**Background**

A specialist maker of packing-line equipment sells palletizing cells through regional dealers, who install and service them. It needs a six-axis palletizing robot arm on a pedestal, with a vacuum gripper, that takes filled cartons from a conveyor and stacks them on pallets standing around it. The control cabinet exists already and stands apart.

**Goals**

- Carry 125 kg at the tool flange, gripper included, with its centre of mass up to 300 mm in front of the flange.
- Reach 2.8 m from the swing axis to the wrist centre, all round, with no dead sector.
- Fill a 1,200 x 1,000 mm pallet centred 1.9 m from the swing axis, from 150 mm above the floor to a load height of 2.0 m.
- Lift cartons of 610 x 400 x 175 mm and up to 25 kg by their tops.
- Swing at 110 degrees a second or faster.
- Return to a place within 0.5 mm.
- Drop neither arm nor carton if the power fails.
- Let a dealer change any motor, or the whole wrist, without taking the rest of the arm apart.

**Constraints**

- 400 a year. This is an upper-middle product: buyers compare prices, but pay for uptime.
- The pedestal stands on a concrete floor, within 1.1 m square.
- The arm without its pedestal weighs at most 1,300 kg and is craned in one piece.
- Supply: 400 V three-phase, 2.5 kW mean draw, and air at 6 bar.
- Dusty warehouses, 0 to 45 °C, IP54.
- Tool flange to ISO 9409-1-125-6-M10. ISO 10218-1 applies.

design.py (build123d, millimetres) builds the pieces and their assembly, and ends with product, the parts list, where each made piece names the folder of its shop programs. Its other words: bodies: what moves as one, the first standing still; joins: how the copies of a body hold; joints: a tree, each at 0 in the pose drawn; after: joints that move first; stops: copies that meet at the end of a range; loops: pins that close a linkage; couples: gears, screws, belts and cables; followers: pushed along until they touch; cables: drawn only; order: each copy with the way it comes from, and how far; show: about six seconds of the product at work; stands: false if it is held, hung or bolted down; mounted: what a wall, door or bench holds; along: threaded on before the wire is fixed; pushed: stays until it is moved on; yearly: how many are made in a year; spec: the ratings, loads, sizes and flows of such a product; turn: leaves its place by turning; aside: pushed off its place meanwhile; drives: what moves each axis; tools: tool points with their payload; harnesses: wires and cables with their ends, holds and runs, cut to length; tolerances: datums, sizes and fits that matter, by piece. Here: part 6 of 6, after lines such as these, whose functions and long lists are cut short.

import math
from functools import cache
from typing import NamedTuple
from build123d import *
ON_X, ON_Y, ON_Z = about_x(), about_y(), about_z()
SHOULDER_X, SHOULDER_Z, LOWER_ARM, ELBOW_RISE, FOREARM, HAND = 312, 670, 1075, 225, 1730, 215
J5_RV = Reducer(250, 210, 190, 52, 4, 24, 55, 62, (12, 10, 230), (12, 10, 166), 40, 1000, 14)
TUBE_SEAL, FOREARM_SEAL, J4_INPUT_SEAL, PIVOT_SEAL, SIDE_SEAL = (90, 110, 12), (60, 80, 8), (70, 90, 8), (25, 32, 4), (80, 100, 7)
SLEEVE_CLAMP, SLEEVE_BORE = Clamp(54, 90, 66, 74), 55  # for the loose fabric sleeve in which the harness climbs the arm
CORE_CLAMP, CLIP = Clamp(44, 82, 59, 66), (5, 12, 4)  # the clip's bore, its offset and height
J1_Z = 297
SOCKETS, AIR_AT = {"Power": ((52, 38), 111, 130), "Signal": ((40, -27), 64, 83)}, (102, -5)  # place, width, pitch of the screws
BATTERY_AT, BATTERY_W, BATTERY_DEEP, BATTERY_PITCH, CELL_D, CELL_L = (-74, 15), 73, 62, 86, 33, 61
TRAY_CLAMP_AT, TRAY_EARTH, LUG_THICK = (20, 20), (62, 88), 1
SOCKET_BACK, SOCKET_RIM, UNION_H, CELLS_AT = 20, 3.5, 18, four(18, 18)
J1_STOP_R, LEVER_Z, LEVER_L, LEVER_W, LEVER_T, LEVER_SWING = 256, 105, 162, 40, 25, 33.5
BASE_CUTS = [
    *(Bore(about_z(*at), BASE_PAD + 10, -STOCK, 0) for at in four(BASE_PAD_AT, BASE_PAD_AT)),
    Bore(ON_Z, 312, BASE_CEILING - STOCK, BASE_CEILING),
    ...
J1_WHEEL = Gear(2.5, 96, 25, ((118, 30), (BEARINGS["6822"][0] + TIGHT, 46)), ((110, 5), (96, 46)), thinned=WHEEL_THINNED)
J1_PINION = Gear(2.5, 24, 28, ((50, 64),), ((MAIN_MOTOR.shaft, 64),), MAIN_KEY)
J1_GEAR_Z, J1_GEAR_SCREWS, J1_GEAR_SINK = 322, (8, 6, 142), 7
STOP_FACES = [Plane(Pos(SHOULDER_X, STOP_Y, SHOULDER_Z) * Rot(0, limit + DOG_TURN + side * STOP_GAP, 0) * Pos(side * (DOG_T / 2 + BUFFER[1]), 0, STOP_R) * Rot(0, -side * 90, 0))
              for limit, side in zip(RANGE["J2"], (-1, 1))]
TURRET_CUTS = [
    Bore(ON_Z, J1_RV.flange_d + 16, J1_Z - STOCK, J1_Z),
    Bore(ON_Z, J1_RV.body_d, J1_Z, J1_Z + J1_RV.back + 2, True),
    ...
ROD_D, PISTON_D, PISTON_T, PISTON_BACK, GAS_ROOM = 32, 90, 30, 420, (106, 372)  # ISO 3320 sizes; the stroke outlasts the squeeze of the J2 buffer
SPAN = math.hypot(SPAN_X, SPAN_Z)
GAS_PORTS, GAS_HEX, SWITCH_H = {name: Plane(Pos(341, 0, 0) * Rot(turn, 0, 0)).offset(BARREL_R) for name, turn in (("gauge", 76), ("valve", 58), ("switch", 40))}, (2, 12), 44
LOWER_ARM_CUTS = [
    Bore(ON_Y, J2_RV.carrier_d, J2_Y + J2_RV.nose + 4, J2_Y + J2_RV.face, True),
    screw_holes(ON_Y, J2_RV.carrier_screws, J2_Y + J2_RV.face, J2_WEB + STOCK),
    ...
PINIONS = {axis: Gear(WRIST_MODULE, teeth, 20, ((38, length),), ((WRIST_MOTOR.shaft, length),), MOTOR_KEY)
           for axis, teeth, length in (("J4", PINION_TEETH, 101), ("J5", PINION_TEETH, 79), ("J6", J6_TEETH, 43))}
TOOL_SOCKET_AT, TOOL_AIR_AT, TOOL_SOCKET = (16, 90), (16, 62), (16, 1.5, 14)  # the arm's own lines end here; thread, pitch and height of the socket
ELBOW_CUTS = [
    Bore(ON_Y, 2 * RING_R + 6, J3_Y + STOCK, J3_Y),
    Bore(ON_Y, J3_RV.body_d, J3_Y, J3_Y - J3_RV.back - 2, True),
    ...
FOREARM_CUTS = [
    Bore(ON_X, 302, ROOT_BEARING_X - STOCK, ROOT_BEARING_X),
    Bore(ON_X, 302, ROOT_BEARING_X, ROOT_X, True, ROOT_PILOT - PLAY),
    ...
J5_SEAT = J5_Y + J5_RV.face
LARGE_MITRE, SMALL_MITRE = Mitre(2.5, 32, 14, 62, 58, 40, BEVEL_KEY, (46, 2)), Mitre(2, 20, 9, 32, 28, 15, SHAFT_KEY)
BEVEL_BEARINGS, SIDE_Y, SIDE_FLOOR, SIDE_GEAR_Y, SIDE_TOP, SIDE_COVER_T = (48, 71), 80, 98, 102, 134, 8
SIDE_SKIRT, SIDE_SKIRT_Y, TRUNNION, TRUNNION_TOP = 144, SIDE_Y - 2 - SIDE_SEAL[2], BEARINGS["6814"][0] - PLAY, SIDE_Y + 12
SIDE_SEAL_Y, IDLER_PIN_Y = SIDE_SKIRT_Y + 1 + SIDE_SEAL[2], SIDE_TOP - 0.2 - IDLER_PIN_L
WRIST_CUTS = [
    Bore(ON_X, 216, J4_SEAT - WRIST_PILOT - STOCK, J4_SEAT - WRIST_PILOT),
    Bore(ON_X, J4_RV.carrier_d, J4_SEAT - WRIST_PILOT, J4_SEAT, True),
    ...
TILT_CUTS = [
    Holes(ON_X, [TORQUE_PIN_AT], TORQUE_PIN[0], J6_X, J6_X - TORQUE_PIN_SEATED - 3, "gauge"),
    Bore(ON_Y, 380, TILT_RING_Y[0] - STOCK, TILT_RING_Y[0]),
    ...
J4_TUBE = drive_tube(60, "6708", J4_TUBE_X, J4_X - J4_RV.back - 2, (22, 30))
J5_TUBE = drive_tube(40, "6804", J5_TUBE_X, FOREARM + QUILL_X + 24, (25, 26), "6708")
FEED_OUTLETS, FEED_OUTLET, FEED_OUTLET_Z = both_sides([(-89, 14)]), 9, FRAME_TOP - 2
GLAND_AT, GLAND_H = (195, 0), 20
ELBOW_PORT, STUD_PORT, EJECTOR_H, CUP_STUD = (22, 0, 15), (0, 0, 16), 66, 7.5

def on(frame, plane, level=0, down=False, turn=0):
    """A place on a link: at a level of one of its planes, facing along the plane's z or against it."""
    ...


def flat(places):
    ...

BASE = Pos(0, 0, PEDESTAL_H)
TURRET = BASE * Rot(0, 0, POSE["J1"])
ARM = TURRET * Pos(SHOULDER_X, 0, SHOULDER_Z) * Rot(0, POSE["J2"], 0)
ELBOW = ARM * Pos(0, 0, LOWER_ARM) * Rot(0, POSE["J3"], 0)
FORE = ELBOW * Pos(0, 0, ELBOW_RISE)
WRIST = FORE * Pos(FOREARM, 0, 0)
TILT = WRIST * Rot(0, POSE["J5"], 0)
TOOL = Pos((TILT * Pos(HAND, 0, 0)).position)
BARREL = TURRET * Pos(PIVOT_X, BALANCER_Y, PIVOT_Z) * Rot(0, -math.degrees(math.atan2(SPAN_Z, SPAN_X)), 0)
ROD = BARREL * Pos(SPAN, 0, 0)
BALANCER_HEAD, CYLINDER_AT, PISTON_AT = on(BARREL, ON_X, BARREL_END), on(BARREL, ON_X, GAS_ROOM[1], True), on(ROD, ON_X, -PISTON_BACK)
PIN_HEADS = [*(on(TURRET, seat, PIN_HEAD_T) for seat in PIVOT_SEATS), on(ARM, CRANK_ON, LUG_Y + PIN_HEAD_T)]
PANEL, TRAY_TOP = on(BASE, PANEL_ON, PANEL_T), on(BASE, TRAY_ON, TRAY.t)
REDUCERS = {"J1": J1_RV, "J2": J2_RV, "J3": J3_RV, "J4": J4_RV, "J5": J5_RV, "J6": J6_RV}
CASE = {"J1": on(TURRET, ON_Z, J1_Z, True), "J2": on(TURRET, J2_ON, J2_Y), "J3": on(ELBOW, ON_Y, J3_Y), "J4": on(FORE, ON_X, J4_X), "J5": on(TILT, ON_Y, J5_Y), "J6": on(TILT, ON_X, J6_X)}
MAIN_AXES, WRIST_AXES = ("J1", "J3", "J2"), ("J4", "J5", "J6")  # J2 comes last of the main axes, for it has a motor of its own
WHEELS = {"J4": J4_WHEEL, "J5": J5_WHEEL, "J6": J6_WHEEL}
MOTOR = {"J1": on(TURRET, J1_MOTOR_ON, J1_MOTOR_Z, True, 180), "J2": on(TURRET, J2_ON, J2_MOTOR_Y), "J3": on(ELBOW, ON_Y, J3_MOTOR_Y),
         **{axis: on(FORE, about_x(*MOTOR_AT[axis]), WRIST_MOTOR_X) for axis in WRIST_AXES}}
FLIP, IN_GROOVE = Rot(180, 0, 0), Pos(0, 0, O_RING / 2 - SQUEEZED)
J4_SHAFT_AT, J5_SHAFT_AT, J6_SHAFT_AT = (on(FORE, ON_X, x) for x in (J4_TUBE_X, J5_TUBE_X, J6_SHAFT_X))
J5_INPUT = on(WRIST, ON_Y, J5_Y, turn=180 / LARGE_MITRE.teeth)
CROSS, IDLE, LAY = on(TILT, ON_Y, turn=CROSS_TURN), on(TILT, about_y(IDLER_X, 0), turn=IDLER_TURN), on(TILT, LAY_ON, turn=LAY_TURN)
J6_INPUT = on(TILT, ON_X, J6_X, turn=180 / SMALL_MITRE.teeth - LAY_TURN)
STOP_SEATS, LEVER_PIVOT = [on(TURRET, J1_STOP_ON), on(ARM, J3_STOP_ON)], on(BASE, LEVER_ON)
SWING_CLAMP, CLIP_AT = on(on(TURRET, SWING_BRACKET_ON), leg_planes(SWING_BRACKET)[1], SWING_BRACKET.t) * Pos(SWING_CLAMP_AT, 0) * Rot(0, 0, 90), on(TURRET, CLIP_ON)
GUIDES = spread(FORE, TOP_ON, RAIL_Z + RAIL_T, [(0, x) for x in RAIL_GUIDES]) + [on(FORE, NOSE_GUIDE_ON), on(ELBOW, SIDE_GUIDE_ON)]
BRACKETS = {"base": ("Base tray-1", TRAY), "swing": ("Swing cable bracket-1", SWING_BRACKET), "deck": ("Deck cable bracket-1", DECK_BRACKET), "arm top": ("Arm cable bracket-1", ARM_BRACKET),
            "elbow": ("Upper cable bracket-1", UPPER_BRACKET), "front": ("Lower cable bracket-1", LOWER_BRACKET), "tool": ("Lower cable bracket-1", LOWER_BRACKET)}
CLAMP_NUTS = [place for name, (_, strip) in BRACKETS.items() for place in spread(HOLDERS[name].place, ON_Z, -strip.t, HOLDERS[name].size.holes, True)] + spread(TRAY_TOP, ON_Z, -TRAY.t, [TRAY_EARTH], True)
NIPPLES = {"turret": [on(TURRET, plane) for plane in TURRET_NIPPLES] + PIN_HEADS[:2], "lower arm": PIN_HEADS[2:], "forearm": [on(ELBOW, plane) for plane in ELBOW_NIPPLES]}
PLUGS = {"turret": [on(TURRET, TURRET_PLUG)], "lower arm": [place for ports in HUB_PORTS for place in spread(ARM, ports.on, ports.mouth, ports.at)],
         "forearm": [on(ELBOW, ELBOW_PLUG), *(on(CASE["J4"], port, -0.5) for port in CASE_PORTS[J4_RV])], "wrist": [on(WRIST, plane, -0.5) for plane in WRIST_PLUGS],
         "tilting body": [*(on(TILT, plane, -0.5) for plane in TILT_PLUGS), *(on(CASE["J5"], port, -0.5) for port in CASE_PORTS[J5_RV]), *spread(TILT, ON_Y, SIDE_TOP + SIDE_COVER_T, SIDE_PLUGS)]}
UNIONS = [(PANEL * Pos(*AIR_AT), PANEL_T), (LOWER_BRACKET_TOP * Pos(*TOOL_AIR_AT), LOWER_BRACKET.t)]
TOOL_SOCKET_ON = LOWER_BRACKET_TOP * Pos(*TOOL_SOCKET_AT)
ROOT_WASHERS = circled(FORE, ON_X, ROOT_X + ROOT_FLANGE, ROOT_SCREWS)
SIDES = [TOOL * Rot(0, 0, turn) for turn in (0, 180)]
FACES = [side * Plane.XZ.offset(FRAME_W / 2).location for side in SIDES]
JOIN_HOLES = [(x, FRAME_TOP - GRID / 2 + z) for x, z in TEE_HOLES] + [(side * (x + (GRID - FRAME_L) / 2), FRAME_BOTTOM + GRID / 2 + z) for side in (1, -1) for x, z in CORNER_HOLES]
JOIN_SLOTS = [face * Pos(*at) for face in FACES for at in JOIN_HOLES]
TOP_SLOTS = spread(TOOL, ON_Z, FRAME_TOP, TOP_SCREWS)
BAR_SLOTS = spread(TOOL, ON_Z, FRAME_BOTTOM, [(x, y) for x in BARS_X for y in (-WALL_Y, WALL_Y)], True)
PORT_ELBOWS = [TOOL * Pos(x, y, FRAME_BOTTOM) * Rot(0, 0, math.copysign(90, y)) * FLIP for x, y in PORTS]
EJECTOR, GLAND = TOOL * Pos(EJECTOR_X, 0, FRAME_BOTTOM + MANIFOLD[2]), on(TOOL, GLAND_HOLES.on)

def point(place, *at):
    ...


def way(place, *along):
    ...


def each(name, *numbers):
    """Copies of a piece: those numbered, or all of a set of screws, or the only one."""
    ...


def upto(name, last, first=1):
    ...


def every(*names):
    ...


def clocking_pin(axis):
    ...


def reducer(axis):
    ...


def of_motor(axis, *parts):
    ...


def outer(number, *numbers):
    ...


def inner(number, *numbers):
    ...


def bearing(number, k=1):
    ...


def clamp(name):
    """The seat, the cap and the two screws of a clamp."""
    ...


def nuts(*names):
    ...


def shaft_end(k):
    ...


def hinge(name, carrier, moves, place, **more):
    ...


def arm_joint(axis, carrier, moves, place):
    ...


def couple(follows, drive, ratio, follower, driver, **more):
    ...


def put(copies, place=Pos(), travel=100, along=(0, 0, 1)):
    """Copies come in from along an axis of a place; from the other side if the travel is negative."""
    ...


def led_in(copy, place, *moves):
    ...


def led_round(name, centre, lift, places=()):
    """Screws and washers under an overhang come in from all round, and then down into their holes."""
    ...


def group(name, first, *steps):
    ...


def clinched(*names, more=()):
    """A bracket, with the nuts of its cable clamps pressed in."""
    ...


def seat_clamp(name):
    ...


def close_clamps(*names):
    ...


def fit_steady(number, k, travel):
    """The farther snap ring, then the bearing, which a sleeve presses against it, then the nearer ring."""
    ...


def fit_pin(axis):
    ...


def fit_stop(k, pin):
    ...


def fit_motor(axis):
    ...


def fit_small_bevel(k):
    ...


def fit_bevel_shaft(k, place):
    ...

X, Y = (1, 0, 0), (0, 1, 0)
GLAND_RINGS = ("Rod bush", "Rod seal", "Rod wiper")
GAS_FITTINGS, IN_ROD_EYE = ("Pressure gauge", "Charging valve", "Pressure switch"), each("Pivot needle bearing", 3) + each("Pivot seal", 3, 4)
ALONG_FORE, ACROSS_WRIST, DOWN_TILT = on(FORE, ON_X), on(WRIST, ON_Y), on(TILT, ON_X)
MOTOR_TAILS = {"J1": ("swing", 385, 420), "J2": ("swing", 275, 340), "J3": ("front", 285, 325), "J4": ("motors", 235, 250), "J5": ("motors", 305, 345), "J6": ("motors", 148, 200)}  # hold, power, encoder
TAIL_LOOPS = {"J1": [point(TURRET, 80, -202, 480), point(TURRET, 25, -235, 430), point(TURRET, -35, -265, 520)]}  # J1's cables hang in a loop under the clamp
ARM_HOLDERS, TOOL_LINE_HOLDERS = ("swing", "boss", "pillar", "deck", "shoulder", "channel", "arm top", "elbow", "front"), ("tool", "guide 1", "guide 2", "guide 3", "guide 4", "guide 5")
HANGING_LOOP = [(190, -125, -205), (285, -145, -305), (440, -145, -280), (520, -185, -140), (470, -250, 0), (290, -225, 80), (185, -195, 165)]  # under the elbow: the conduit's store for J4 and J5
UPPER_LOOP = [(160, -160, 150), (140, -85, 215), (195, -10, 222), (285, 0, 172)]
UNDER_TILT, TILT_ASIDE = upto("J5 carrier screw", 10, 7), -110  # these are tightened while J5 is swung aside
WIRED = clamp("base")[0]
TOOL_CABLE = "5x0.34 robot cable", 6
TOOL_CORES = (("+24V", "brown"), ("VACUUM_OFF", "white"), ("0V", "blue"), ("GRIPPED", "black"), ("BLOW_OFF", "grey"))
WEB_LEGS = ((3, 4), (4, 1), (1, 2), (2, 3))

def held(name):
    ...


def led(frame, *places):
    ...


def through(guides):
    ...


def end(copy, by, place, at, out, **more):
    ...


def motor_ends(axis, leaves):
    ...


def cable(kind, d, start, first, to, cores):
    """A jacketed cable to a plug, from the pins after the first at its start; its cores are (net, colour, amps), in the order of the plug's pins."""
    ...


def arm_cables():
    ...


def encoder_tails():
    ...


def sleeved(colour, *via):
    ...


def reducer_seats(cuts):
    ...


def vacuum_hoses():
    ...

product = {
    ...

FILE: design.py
    "joins": [
        *([f"Pedestal leg-{k}", other, "weld"] for k in range(1, 5) for other in (f"Pedestal foot-{k}", f"Pedestal gusset-{k}", "Pedestal top-1")),  # MAG fillet welds
        *([f"Pedestal gusset-{k}", f"Pedestal foot-{k}", "weld"] for k in range(1, 5)),
        *([f"Pedestal web-{k}", other, "weld"] for k, legs in enumerate(WEB_LEGS, 1) for other in (*each("Pedestal leg", *legs), "Pedestal top-1")),
        ["Cylinder bottom-1", "Balancer cylinder-1", "weld"],  # TIG, all round
        ["Edge guard-1", "Guard tube-1", "clamp"],
        *([nut, bracket, "press"] for name, (bracket, _) in BRACKETS.items() for nut in nuts(name)),
        *([copy, seat, "press"] for seat, copies in {
            "Base tray-1": each("Clamp nut", len(CLAMP_NUTS)) + upto("Tray nut", 2), "Pedestal top-1": every("Base dowel", "Base diamond dowel"),
            **{f"{axis} reducer carrier-1": clocking_pin(axis) for axis in REDUCERS}, "Elbow housing-1": ["Clocking pin-7"], "Stop pin-1": ["Stop sleeve-1"], "J3 stop pin-1": ["Stop sleeve-2"],
            "Turret-1": outer("6822") + ["Guard tube seal-1"], "J1 centre gear-1": inner("6822"), "Balancer barrel-1": upto("Pivot needle bearing", 2) + upto("Pivot seal", 2),
            "Forearm-1": outer("6914") + ["Forearm seal-1"], "J4 gear-1": inner("6914") + outer("6910") + ["J4 drive tube-1"],
            "J5 gear-1": inner("6910") + outer("6906") + ["J5 drive tube-1"], "J6 gear-1": inner("6906") + ["J6 drive shaft-1"],
            "J5 drive tube-1": inner("6708", 1, 2), "J6 drive shaft-1": inner("6804", 1, 2) + ["Shaft plug-1"],
            "J5 input quill-1": inner("6908", 1, 2) + ["Shaft needle bearing-1"], "J6 input shaft-1": inner("6804", 3),
            "Tilting body-1": upto("Side case dowel", 2) + ["Torque pin-1"], "Side gear case-1": outer("6814") + every("Idler pin", "Side case seal"), "Idler gear-1": upto("Idler needle bearing", 2),
            "Bevel shaft-1": inner("6304", 1, 2) + ["Side gear-1"], "Bevel shaft-2": inner("6304", 3, 4) + ["Side gear-2"],
            "Rod eye-1": IN_ROD_EYE, "Balancer head-1": every(*GLAND_RINGS), "Gripper adapter-1": ["Tool dowel-1"]}.items() for copy in copies)],
    # The ranges are the bare arm's. This gripper meets the forearm near the ends of J5
    "joints": [
        arm_joint("J1", "base", "turret", on(BASE, ON_Z, J1_Z)),
        arm_joint("J2", "turret", "lower arm", on(ARM, ON_Y)),
        arm_joint("J3", "lower arm", "forearm", on(ELBOW, ON_Y)),
        arm_joint("J4", "forearm", "wrist", CASE["J4"]),
        arm_joint("J5", "wrist", "tilting body", ACROSS_WRIST),
        arm_joint("J6", "tilting body", "gripper", on(TILT, ON_X, HAND)),
        hinge("balancer pivot", "turret", "balancer barrel", on(BARREL, ON_Y)),
        hinge("stop lever", "base", "stop lever", LEVER_PIVOT * Pos(0, 0, LEVER_T / 2) * FLIP, range=[0, 2 * LEVER_SWING]),
        {"name": "balancer stroke", "type": "slide", "on": "balancer barrel", "moves": "balancer rod", "at": point(ROD), "axis": way(ROD, *X),
         "range": [GAS_ROOM[0] + PISTON_BACK - SPAN, GAS_ROOM[1] + PISTON_BACK - PISTON_T - SPAN]},
        *(hinge(f"{axis} rotor", "turret" if axis in ("J1", "J2") else "forearm", f"{axis} rotor", MOTOR[axis]) for axis in REDUCERS),
        # The J6 shaft runs in the J5 tube, that tube in the J4 gear and the wrist housing, the cross shaft in the wrist housing; each is listed on a link that shares its axis
        *(hinge(name, carrier, name, place) for name, carrier, place in (
            ("J1 centre gear", "turret", on(TURRET, ON_Z, J1_GEAR_Z)), ("J4 shaft", "forearm", J4_SHAFT_AT),
            ("J5 shaft", "forearm", on(WRIST, ON_X, -LARGE_MITRE.back)), ("J6 shaft", "forearm", on(WRIST, ON_X, -SMALL_MITRE.back)), ("J5 input", "wrist", J5_INPUT),
            ("cross shaft", "tilting body", CROSS), ("idler", "tilting body", IDLE), ("lay shaft", "tilting body", LAY), ("J6 input", "tilting body", J6_INPUT)))],
    "stops": [{"joint": "stop lever", "at": at, "between": ["Stop lever-1", "Base-1"]} for at in (0, 2 * LEVER_SWING)],
    "followers": [{"joint": "stop lever", "between": ["Stop lever-1", "Stop sleeve-1"], "pushed": True}],
    "loops": [{"between": ["balancer rod", "lower arm"], "at": point(ROD), "axis": way(ROD, *Y)}],
    # The wrist is a differential: J4 also turns the J5 and J6 shafts, and J5 the cross shaft. Each couple follows its own axis alone
    "couples": [
        *(couple(follows, axis, sign * REDUCERS[axis].ratio, f"{axis} reducer input-1", f"{axis} reducer {output}-1", unit=True) for axis, follows, sign, output in (
            ("J1", "J1 centre gear", 1, "carrier"), ("J2", "J2 rotor", 1, "carrier"), ("J3", "J3 rotor", -1, "carrier"),
            ("J4", "J4 shaft", -1, "carrier"), ("J5", "J5 input", -1, "case"), ("J6", "J6 input", 1, "carrier"))),
        couple("J1 rotor", "J1 centre gear", J1_WHEEL.teeth / J1_PINION.teeth, "J1 pinion-1", "J1 centre gear-1"),
        couple("J5 shaft", "J5 input", -1, "Large bevel gear-1", "Large bevel gear-2"),
        couple("lay shaft", "J6 input", -1, "Small bevel gear-3", "Small bevel gear-4"),
        couple("idler", "lay shaft", -1, "Idler gear-1", "Side gear-2"),
        couple("cross shaft", "idler", -1, "Side gear-1", "Idler gear-1"),
        couple("J6 shaft", "cross shaft", 1, "Small bevel gear-1", "Small bevel gear-2"),
        *(couple(f"{axis} rotor", f"{axis} shaft", -WHEELS[axis].teeth / PINIONS[axis].teeth, f"{axis} pinion-1", f"{axis} gear-1") for axis in WRIST_AXES)],
    # Rated torque is the lesser of the reducer's and of the motor's through its gearing.
    # J2's figures leave out the balancer, which adds up to 4860 N m; the J6 motor turns with J4 as well as with J5
    "drives": [{"joint": axis, "by": of_motor(axis, "stator", "rotor"), "rated": rated, "peak": peak, "speed": speed, "brake": True, **more} for axis, rated, peak, speed, more in (
        ("J1", 3100, 7800, 130, {}), ("J2", 4900, 12000, 115, {}), ("J3", 4700, 11500, 125, {}), ("J4", 740, 2200, 180, {}), ("J5", 780, 2300, 180, {"with": "J4"}), ("J6", 560, 1500, 260, {"with": "J5"}))],
    # The controller stands in its own cabinet, whose stop buttons open the drives' contactors and drop the brakes. Rails, at the base's sockets:
    #   400 V three-phase from one servo amplifier an axis, power pins 1, 2 and 6 of each seven: J1 to J3 18 A at their 30 N m (44 peak), J4 to J6 5.5 A (17 peak), by the power cables
    #   24 V from the brake unit, power pins 4 and 5 of each seven: 1.2 A a brake, but 2 A for J2's, by the same cables
    #   5 V and a serial pair from the axis card, five signal pins an encoder, the fifth for the screen: 0.3 A each, by the encoder cables
    #   6 V from four D cells through the battery board's fuse and diode: 0.3 mA an encoder, by the same cables
    #   24 V from the I/O board, signal pins 31-35: the ejector's two valves (outputs, 0.1 A) and vacuum switch (input), by the tool socket and the slip ring at J6; without power the ejector goes on sucking
    #   Earth: pin 3 of each seven to the motor's frame, power pin 43 to the tray and panel, and the cabinet's own lead to the screw on the base's foot; the mains fuses are in the cabinet
    #   Each motor's cable keeps jacket and screen from the socket to its plug; pin 7 is the screen, which a clamp in the socket and the plug's gland grip all round
    #   24 V from both channels of the stop circuit, signal pins 36-39: the balancer's pressure switch, which stops the arm under 33 bar; J2's brake holds the rated load without gas
    #   Air at 6 bar from the union to the ejector, by the hose
    "harnesses": [{
        "name": "Arm", "after": clamp("front")[0],
        "ends": {**{name.lower(): end("Connector panel-1", f"heavy-duty {pins}", PANEL, (*SOCKETS[name][0], -SOCKET_BACK), (0, 0, -1), drawn=f"{name} socket-1", amps=amps, fitted_in_place=True, after=WIRED)
                    for name, pins, amps in (("Power", 43, 40), ("Signal", 42, 10))},
                 "air": end("Air union-1", "fitting", PANEL, (*AIR_AT, -SOCKET_BACK), (0, 0, -1), after=WIRED),
                 "earth": end("Tray earth screw-1", "ring M6", TRAY_TOP, (*TRAY_EARTH, 0), X, row=[0, 0, 1], after=WIRED),
                 "backup": {"board": "Battery board-1", "ref": "J2", "after": WIRED},
                 "jackets": {"by": "strip", "at": point(TRAY_TOP, 110, 25, 24), "along": way(BASE, *X)},
                 "gas switch": end("Pressure switch-1", "M12 4", on(BARREL, GAS_PORTS["switch"]), (0, 0, SWITCH_H), (0, 0, 1), exit=way(on(BARREL, GAS_PORTS["switch"]), 0.8, -0.6, 0)),
                 **motor_ends("J1", way(TURRET, -0.65, -0.65, -0.4)), **motor_ends("J2", way(TURRET, -1, 0, 0)), **motor_ends("J3", way(ELBOW, *X)),
                 **{name: plug for axis in WRIST_AXES for name, plug in motor_ends(axis, way(ELBOW, 0, 0, -1)).items()},
                 "tool socket": end("Lower cable bracket-1", "M12 5", TOOL_SOCKET_ON, (0, 0, -TOOL_SOCKET[2]), (0, 0, -1), drawn="Tool socket-1", fitted_in_place=True),
                 "tool air": end("Air union-2", "fitting", UNIONS[1][0], (0, 0, -SOCKET_BACK), (0, 0, -1))},

        "holds": {**{name: held(name) for name in ("base", *ARM_HOLDERS)}, "motors": {"at": point(ELBOW, -130, -125, 75), "along": way(ELBOW, -0.5, 0.8, -0.33)},
                  "clip": {"by": "Cable clip-1", "at": point(CLIP_AT, CLIP[1], 0, CLIP[2]), "along": [0, 0, 1], "after": "Cable clip-1"}},
        "runs": [["power", 175, "base"], ["air", 215, "base"], ["signal", 70, "jackets", 92, "base"], ["backup", 110, "jackets"], ["power", 160, "earth"],
                 sleeved("black", "base", 1130, point(BASE, 0, 0, 190), point(BASE, 0, 0, 400), point(BASE, 0, 0, 650), point(TURRET, 41, -100, 765), "swing"),
                 sleeved("black", "swing", 195, "boss", 159, "pillar", 318, *led(TURRET, (-5, 200, 410), (-15, 285, 425)), "deck"),
                 ["swing", 480, point(TURRET, 130, -150, 470), point(TURRET, 148, -50, 600), "clip", 405, point(TURRET, 125, -10, 820), point(TURRET, 20, 15, 868), "gas switch"],
                 {"via": ["deck", 555, *led(TURRET, (128, 436, 541), (217, 476, 620), (261, 430, 728)), "shoulder", 400, "channel", 384, *led(ARM, (0, 333, 695), (0, 344, 779), (0, 363, 817)), "arm top",
                          630, *led(ARM, (43, 512, 960), (205, 530, 1005), (315, 440, 1065)), "elbow", 455, *led(ELBOW, (264, 151, 127), (250, 91, 60), (215, 40, -6)), "front"],
                  "cover": f"grey sleeve {SLEEVE_BORE}"},
                 sleeved("black", "front", 555, point(ELBOW, 165, -200, 10), point(ELBOW, 105, -230, 108), point(ELBOW, -30, -220, 125), "motors"),
                 *([hold, length, *TAIL_LOOPS.get(axis, ()), f"{axis} {plug}"] for axis, (hold, *lengths) in MOTOR_TAILS.items() for plug, length in zip(("power", "encoder"), lengths)),
                 *(["front", length, point(ELBOW, 130, -170, -90), point(ELBOW, 70, -70, -129), name] for name, length in (("tool socket", 380), ("tool air", 345)))],
        "wires": encoder_tails() + [["PE", "power.43", "earth.1", "6 mm2 flex green-yellow"]],
        "cables": arm_cables()},
        {"name": "Tool line", "after": clamp("guide 5")[0],
         "ends": {"plug": end("Tool socket-1", "M12 5", TOOL_SOCKET_ON, (0, 0, TOOL_SOCKET[2]), (0, 0, 1)), "air": end("Air union-2", "fitting", UNIONS[1][0], (0, 0, UNION_H), (0, 0, 1)),
                  "wrist": end("Feed-through stator-1", "heavy-duty 5", GLAND, (0, 0, GLAND_H), (0, 0, 1), drawn="Conduit plug-1")},
         "holds": {"tool": held("tool")},
         "runs": [["plug", 185, point(ELBOW, 235, 5, -100), "tool"], ["air", 170, point(ELBOW, 215, 5, -75), "tool"],
                  {"via": ["tool", 3420, *led(ELBOW, *HANGING_LOOP), *through(GUIDES[4:]), *led(FORE, *UPPER_LOOP), *through(GUIDES[:3]), point(FORE, 1195, -65, 95),
                           *through(GUIDES[3:4]), *led(WRIST, (-290, -100, -120), (-185, 30, -155), (-50, 130, -145)), "wrist"], "cover": "conduit 21"}],
         "cables": [cable(*TOOL_CABLE, "plug", 0, "wrist", [(*core, 0.1) for core in TOOL_CORES]), {"kind": "PU hose 8x6", "d": 8, "from": "air", "to": "wrist"}]},
        {"name": "Ejector lead", "after": "Feed-through screw-1", "runs": [["tracks", 245, point(TOOL, 10, -7, -66), "valve"]],
         "ends": {"tracks": end("Feed-through rotor-1", "lead", TOOL, (*FEED_OUTLETS[0], FEED_OUTLET_Z), (0, 0, -1), pitch=1), "valve": end("Vacuum ejector-1", "M12 5", EJECTOR, (2, 0, EJECTOR_H), (0, 0, 1))},
         "cables": [cable(*TOOL_CABLE, "tracks", 0, "valve", [(*core, 0.1) for core in TOOL_CORES])]},
        {"name": "Ejector hose", "after": "Feed-through screw-1", "runs": [["union", 295, point(TOOL, 10, 18, -72), point(TOOL, 100, 20, -72), "ejector"]],
         "ends": {"union": end("Feed-through rotor-1", "fitting", TOOL, (*FEED_OUTLETS[1], FEED_OUTLET_Z), (0, 0, -1)), "ejector": end("Vacuum ejector-1", "fitting", EJECTOR, (28, 0, EJECTOR_H), (0, 0, 1))},
         "cables": [{"kind": "PU hose 8x6", "d": 8, "from": "union", "to": "ejector"}]},
        {"name": "Battery lead", "after": "Board screw-1", "runs": [["cells", 105, "board"]],
         "ends": {"cells": end("Battery box-1", "lead", PANEL, (*BATTERY_AT, -BATTERY_DEEP), (0, 0, -1)), "board": {"board": "Battery board-1", "ref": "J1"}},
         "wires": [["CELLS", "cells.1", "board.1", "AWG22 red", 0.01], ["GND", "cells.2", "board.2", "AWG22 black", 0.01]]},
        *vacuum_hoses()],
    "tools": [{"on": "Tool flange-1", "at": point(TOOL), "payload_kg": 125}],
    "order": [
        # Pedestal
        {"put": upto("Pedestal foot", 4)}, put(upto("Pedestal leg", 4)), put(upto("Pedestal gusset", 4)), put(upto("Pedestal web", 4), travel=700), put("Pedestal top-1"),
        put(every("Base dowel", "Base diamond dowel"), travel=30),
        # Base and J1
        group("swing unit", reducer("J1"), fit_pin("J1"), put("J1 centre gear-1"), put(each("Centre gear screw")), put(bearing("6822"))),
        group("turret", "Turret-1", put("Guard tube seal-1", travel=-100), put("@swing unit", travel=-120), put(each("J1 case screw"), travel=-100), *fit_stop(1, "Stop pin-1"),
              put("Base-1", travel=-60), put(each("J1 carrier screw"), travel=-100), put("Guard tube O-ring-1", travel=-180), put("Guard tube-1", travel=-420),
              put(each("Guard tube screw"), travel=-60), put("Edge guard-1", travel=30)),
        put("@turret"), *led_round("Base bolt", BASE, 110), put(upto("Base washer", 8), travel=-60), put(upto("Base nut", 8), travel=-60),
        *(put(copy, travel=20) for copy in upto("Earth washer", 2) + each("Earth screw")), put("Stop lever-1", LEVER_PIVOT, 50), put("Lever screw-1", LEVER_PIVOT, 80),
        *(step for name in ("deck", "swing") for step in (clinched(name), put(f"@{name} bracket"))), put(upto("Bracket screw", 12, 9)), *fit_motor("J1"),
        # Shoulder and balancer; the balancer gets 0.1 litre of oil for its seals, is charged through its valve after it is pinned, and let down there before a pin is drawn
        *(put(f"Stop buffer-{k}", on(TURRET, face), 30) for k, face in enumerate(STOP_FACES, 1)),
        put(reducer("J2")[:-1], CASE["J2"], 150), put(each("J2 case screw"), CASE["J2"]), *fit_motor("J2"), fit_pin("J2"),
        put("Lower arm-1", CASE["J2"], 150), put(each("J2 carrier screw"), CASE["J2"]), *fit_stop(2, "J3 stop pin-1"),
        clinched("arm top"), put("@arm top bracket", ARM, 40, Y), put(each("Bracket screw", 14, 15), ARM, 30, Y),
        group("rod eye", "Rod eye-1", put("Pivot needle bearing-3", ROD, 50, Y), *(put(f"Pivot {part}-{k}", ROD, travel, Y) for part in ("seal", "thrust washer") for k, travel in ((3, -50), (4, 50)))),
        group("cylinder", "Balancer cylinder-1", put("Cylinder bottom-1", CYLINDER_AT, 20)),
        group("piston", "Piston-1", put("Piston seal-1", PISTON_AT, 20), put("Snap ring SW70-2", PISTON_AT, 10), put("Piston O-ring-1", PISTON_AT, 10), put("Piston rod-1", PISTON_AT, 40)),
        group("balancer head", "Balancer head-1", *(put(each(name), BALANCER_HEAD, travel) for name, travel in zip(GLAND_RINGS, (-50, -20, 10))),
              put("@piston", BALANCER_HEAD, -300), put("@cylinder", CYLINDER_AT, 280), put(each("Cylinder screw"), CYLINDER_AT, 30)),
        group("balancer", "Balancer barrel-1", *(put(f"Pivot {part}-{k}", BARREL, travel, Y) for part in ("needle bearing", "seal", "thrust washer") for k, travel in ((1, -50), (2, 50))),
              put("Balancer O-ring-1", BARREL, 10, X), put("@balancer head", BARREL, 320, X), put(each("Balancer screw"), BARREL, 60, X),
              put("Rod lock nut-1", BARREL, 60, X), put("@rod eye", BARREL, 60, X),
              *(put(each(name), on(BARREL, port), 60) for name, port in zip(GAS_FITTINGS, GAS_PORTS.values()))),
        put("@balancer", TURRET, 400, (-0.6, 0, 0.8)),
        *(step for k, head in enumerate(PIN_HEADS[:2], 1) for step in (put(f"Balancer pin-{k}", head, 110), put(upto("Pin screw", 4 * k, 4 * k - 3), head, 50))),
        put("Rod pin-1", PIN_HEADS[2], 110), put(each("Rod pin screw"), PIN_HEADS[2], 50),
        # Elbow
        clinched("elbow"), clinched("front", "tool", more=(put(["Tool socket-1", "Air union-2"], ALONG_FORE, 40), put(["Tool socket nut-1", "Union nut-2"], ALONG_FORE, -30))),
        group("elbow", "Elbow housing-1", put(reducer("J3")[:-1], CASE["J3"], 240), put(each("J3 case screw"), CASE["J3"]), fit_pin("J3"), put("Clocking pin-7", ALONG_FORE, 15),
              put("@front bracket", ALONG_FORE, 120), put(upto("Bracket screw", 6, 3), ALONG_FORE, 40)),
        put("@elbow", CASE["J3"], -150), put(each("J3 carrier screw"), CASE["J3"]), *fit_motor("J3"),
        # Wrist. The flat joints of the side gear case get liquid gasket, which is not drawn
        group("stub", "J6 input shaft-1", put(bearing("6804", 3), ALONG_FORE, 120), put("Snap ring SW20-1", ALONG_FORE, 120)),
        group("cartridge", "J5 input quill-1", put("Shaft needle bearing-1", ALONG_FORE, 50), put("@stub", ALONG_FORE, -180), put("Snap ring SB32-1", ALONG_FORE, -70),
              put(bearing("6908", 1), ALONG_FORE), put("Quill spacer-1", ALONG_FORE), put("Input housing-1", ALONG_FORE, 230), put(bearing("6908", 2), ALONG_FORE, 60),
              put("Bevel key-1", ALONG_FORE, 20, X), put("Large bevel gear-1", ALONG_FORE, 50), put("Quill nut-1", ALONG_FORE, 30), *fit_small_bevel(1), put("Input shim-1", ALONG_FORE, 230)),
        fit_bevel_shaft(1, CROSS)[0], fit_bevel_shaft(2, LAY)[0],
        group("idler", "Idler gear-1", put("Idler needle bearing-1", IDLE, -20), put("Idler needle bearing-2", IDLE, 20)),
        group("side case", "Side gear case-1", put(bearing("6814"), ACROSS_WRIST, -30), put("Side case seal-1", ACROSS_WRIST, -20), put("Idler pin-1", ACROSS_WRIST, 60)),
        group("bend unit", reducer("J5"), fit_pin("J5"), put("Large bevel shim-1", J5_INPUT, 40), put("Bevel key-2", J5_INPUT, 20, X),
              *(put(copy, J5_INPUT, 40) for copy in ("Large bevel gear-2", "Large bevel washer-1", "Pinion screw-3"))),
        group("turn unit", reducer("J6"), fit_pin("J6"), *fit_small_bevel(4)),
        group("tilt casting", "Tilting body-1", put("Torque pin-1", travel=-30)),
        group("wrist", "Wrist housing-1", put("@cartridge", ALONG_FORE, -240), put(each("Input housing screw"), ALONG_FORE, -40),
              fit_bevel_shaft(1, CROSS)[1], put("Circlip-1", ACROSS_WRIST, 50), put(UNDER_TILT, ACROSS_WRIST, 140),
              {**put("@tilt casting", TILT * Rot(0, TILT_ASIDE, 0), 260, X), "turn": {"at": point(WRIST), "axis": way(WRIST, *Y), "angle": TILT_ASIDE}, "aside": {copy: way(WRIST, 0, 12, 0) for copy in UNDER_TILT}},
              put("@bend unit", ACROSS_WRIST, -120), put([copy for copy in each("J5 carrier screw") if copy not in UNDER_TILT], ACROSS_WRIST, 140),
              put("J5 cover-1", ACROSS_WRIST, -40), put(each("J5 case screw"), ACROSS_WRIST, -60),
              fit_bevel_shaft(2, LAY)[1], put("@side case", ACROSS_WRIST, 60),
              led_in("Shaft key-3", CROSS, (8, 0, 0), (0, 0, 50)), led_in("Shaft key-5", LAY, (8, 0, 0), (0, 0, 50)), put(upto("Side gear", 2), ACROSS_WRIST, 50),
              *(put(copy, ACROSS_WRIST, 40) for copy in shaft_end(5) + shaft_end(6)), *(put(copy, ACROSS_WRIST, 50) for copy in ("Idler thrust washer-1", "@idler", "Idler thrust washer-2")),
              put("Side cover-1", ACROSS_WRIST, 40), put(every("Gear case screw", "Side cover screw"), ACROSS_WRIST), put(upto("Side case dowel", 2), ACROSS_WRIST),
              put("@turn unit", DOWN_TILT, 60), put(each("J6 case screw"), DOWN_TILT, 60), put("Tool flange-1", DOWN_TILT, 40), put(each("J6 carrier screw"), DOWN_TILT, 50)),
        # Forearm
        group("J5 wheel", "J5 gear-1", put(bearing("6906"), ALONG_FORE, -20), put("Snap ring SB47-1", ALONG_FORE, -20)),
        group("J6 shaft", "J6 drive shaft-1", put("Shaft plug-1", ALONG_FORE, -10), *fit_steady("6804", 1, -240), fit_steady("6804", 2, 230)[0]),
        group("J5 tube", "J5 drive tube-1", *fit_steady("6708", 1, -350), fit_steady("6708", 2, 270)[0]),
        group("shaft set", "J4 gear-1", put(bearing("6910"), ALONG_FORE, -20), put("Snap ring SB72-1", ALONG_FORE, -20), put("Bearing retainer-1", ALONG_FORE, 40), put(bearing("6914"), ALONG_FORE, 40),
              put("Snap ring SW70-1", ALONG_FORE, 20), put("@J5 wheel", ALONG_FORE, -50), put("Snap ring SW50-1", ALONG_FORE, 70), put("J6 gear-1", ALONG_FORE, -30), put("Snap ring SW30-1", ALONG_FORE, 110),
              put("@J6 shaft", ALONG_FORE, 150), put("@J5 tube", ALONG_FORE, 1440), *fit_steady("6804", 2, 230)[1:], put("J4 drive tube-1", ALONG_FORE, 1400), *fit_steady("6708", 2, 270)[1:]),
        group("forearm", "Forearm-1", put("Forearm seal-1", ALONG_FORE, -50), put("@shaft set", ALONG_FORE, -1380), put(each("Retainer screw"), ALONG_FORE, -120),
              put(reducer("J4"), ALONG_FORE, 240), put(each("J4 case screw"), ALONG_FORE, 70), fit_pin("J4")),
        put("Forearm O-ring-1", ALONG_FORE, 20), put("@forearm", ALONG_FORE, 150), *led_round("Forearm washer", ALONG_FORE, 10, ROOT_WASHERS), *led_round("Forearm screw", ALONG_FORE, 50),
        put("@elbow bracket", ALONG_FORE, 120), put(upto("Bracket screw", 2), ALONG_FORE, 40),
        *(step for axis in WRIST_AXES for step in fit_motor(axis)), put("@wrist", ALONG_FORE, 130), *led_round("J4 carrier screw", ALONG_FORE, 40),
        # Nipples and plugs; the harness is laid into the open clamps, and wired to the panel before that is pushed into the base
        *(put(f"Grease nipple-{k}", place, 20) for k, place in enumerate(flat(NIPPLES), 1)), *(put(f"Grease plug-{k}", place, 15) for k, place in enumerate(flat(PLUGS), 1)),
        put("Conduit rail-1", FORE, 40), put(each("Rail screw"), FORE, 40), *(seat_clamp(name) for name in ARM_HOLDERS),
        clinched("base", more=(put(upto("Tray nut", 2), PANEL, -10), put(each("Clamp nut", len(CLAMP_NUTS)), travel=-10), put("Tray earth screw-1", travel=12))),
        group("panel", "Connector panel-1", put("@base bracket", PANEL, -40), put(each("Panel screw", 7, 8), PANEL, 30), put(every("Power socket", "Signal socket", "Battery box", "Air union"), PANEL, 80),
              put("Union nut-1", PANEL, -40), put(each("Socket screw"), PANEL, 30), put(upto("Standoff", 4), travel=12), put("Battery board-1", travel=12), put(each("Board screw"), travel=12),
              seat_clamp("base"), *close_clamps("base")),
        put("@panel", PANEL, 220), put(upto("Panel screw", 6), PANEL, 30), *close_clamps(*ARM_HOLDERS), put("Cable clip-1", CLIP_AT, 20), put("Bracket screw-13", CLIP_AT, 30),
        put("Arm cable cover-1", ARM, 60, Y), put(each("Cable cover screw"), ARM, 30, Y),
        put(upto("Backup cell", 4), PANEL, 80), put("Battery cap-1", PANEL, 30), put("Panel screw-9", PANEL, 30),
        # Gripper
        group("adapter", "Gripper adapter-1", put("Tool dowel-1", travel=30)),
        group("gripper", upto("Cup bar", 4), put(each("Wide profile", 2, 4)), put(upto("Narrow profile", 2)), put(each("Wide profile", 1, 3)), put(upto("Slot nut", len(JOIN_SLOTS + TOP_SLOTS + BAR_SLOTS)), TOOL, 560, X),
              *(step for k, face in enumerate(FACES) for step in (put(each("Tee plate", k + 1) + each("Corner plate", 2 * k + 1, 2 * k + 2), face, 60),
                                                                  put(upto("Joining screw", (k + 1) * len(JOIN_HOLES), k * len(JOIN_HOLES) + 1), face, 30))),
              put("Vacuum manifold-1", travel=240), put(each("Cup bar screw"), travel=-40), *(put(f"Manifold plug-{k}", side, 30, X) for k, side in enumerate(SIDES, 1)), put("Vacuum ejector-1", travel=200),
              put(upto("Push-in elbow", 7) + upto("Push-in stud", 2), travel=20), put(upto("Push-in elbow", 14, 8), travel=-20),
              *(put([f"Cup fitting-{k}", f"Suction cup-{k}"], travel=-20) for k in range(1, 9)),
              put("Gripper plate-1"), put(each("Frame screw")), put(every("Feed-through rotor", "Feed-through stator")), put(each("Feed-through screw"), travel=-30)),
        put("@adapter", travel=-40), put(upto("Gripper screw", 6), travel=-50), put("@gripper", travel=-40), put(upto("Gripper screw", 10, 7), travel=-50),
        put("Conduit plug-1", travel=20), put(each("Bracket screw", 7, 8), travel=20), *(seat_clamp(name) for name in TOOL_LINE_HOLDERS), *close_clamps(*TOOL_LINE_HOLDERS), put("Carton-1", travel=-50)],
    "show": [{"move": {"J2": -22, "J3": -4, "J5": 26}, "seconds": 1},
             {"move": {"J1": 125, "J6": 90}, "seconds": 1.4},
             {"move": {"J2": 25, "J3": -28, "J5": 3}, "seconds": 1},
             {"move": {"J2": -45, "J3": 10, "J4": 40, "J5": 35}, "seconds": 1.2},
             {"move": {"J1": 0, "J2": 0, "J3": 0, "J4": 0, "J5": 0, "J6": 0}, "seconds": 1.6}],
    "tolerances": {**{name: {"features": reducer_seats(cuts)} for name, cuts in (("Base", BASE_CUTS), ("Turret", TURRET_CUTS), ("Lower arm", LOWER_ARM_CUTS), ("Elbow housing", ELBOW_CUTS),
                                                                                ("Forearm", FOREARM_CUTS), ("Tilting body", TILT_CUTS))},
                   "Wrist housing": {"datums": [[0, J5_SEAT, 70], [0, J5_SEAT - 1, J5_RV.carrier_d / 2]],
                                     "features": [*reducer_seats(WRIST_CUTS), {"at": [0, SIDE_Y + 5, TRUNNION / 2], "size": "js8", "position": 0.05},
                                                  {"at": [0, SIDE_SEAL_Y - 3, SIDE_SEAL[0] / 2], "size": "h9", "ra": 0.8}]},
                   **{name: {"features": [{"at": [0, 0, z - 20], "d": d, "size": "H7"} for d, z in tube.inside[::2]]} for name, tube in (("J4 drive tube", J4_TUBE), ("J5 drive tube", J5_TUBE))},
                   "together": [["Tilting body", "Side gear case"]]},
    "stands": False,
    "mounted": upto("Pedestal foot", 4),
    "spec": {"grams": 1118000 + 300000 + 20000 + 23000,
             "volts": 400, "watts": 2500, "ip": 54, "celsius": [0, 45], "mates": [["Tool flange-1", "PCD 125"]],  # IP54 holds for the drives and plugs; the base is open below
             # The flow is suction, 0.6 bar under the air's pressure
             "flows": [{"of": "air", "bar": 0.6, "in": point(PORT_ELBOWS[1], 0, 0, -12), "out": point(EJECTOR, 0, 0, -10), "bore": 4}]}}
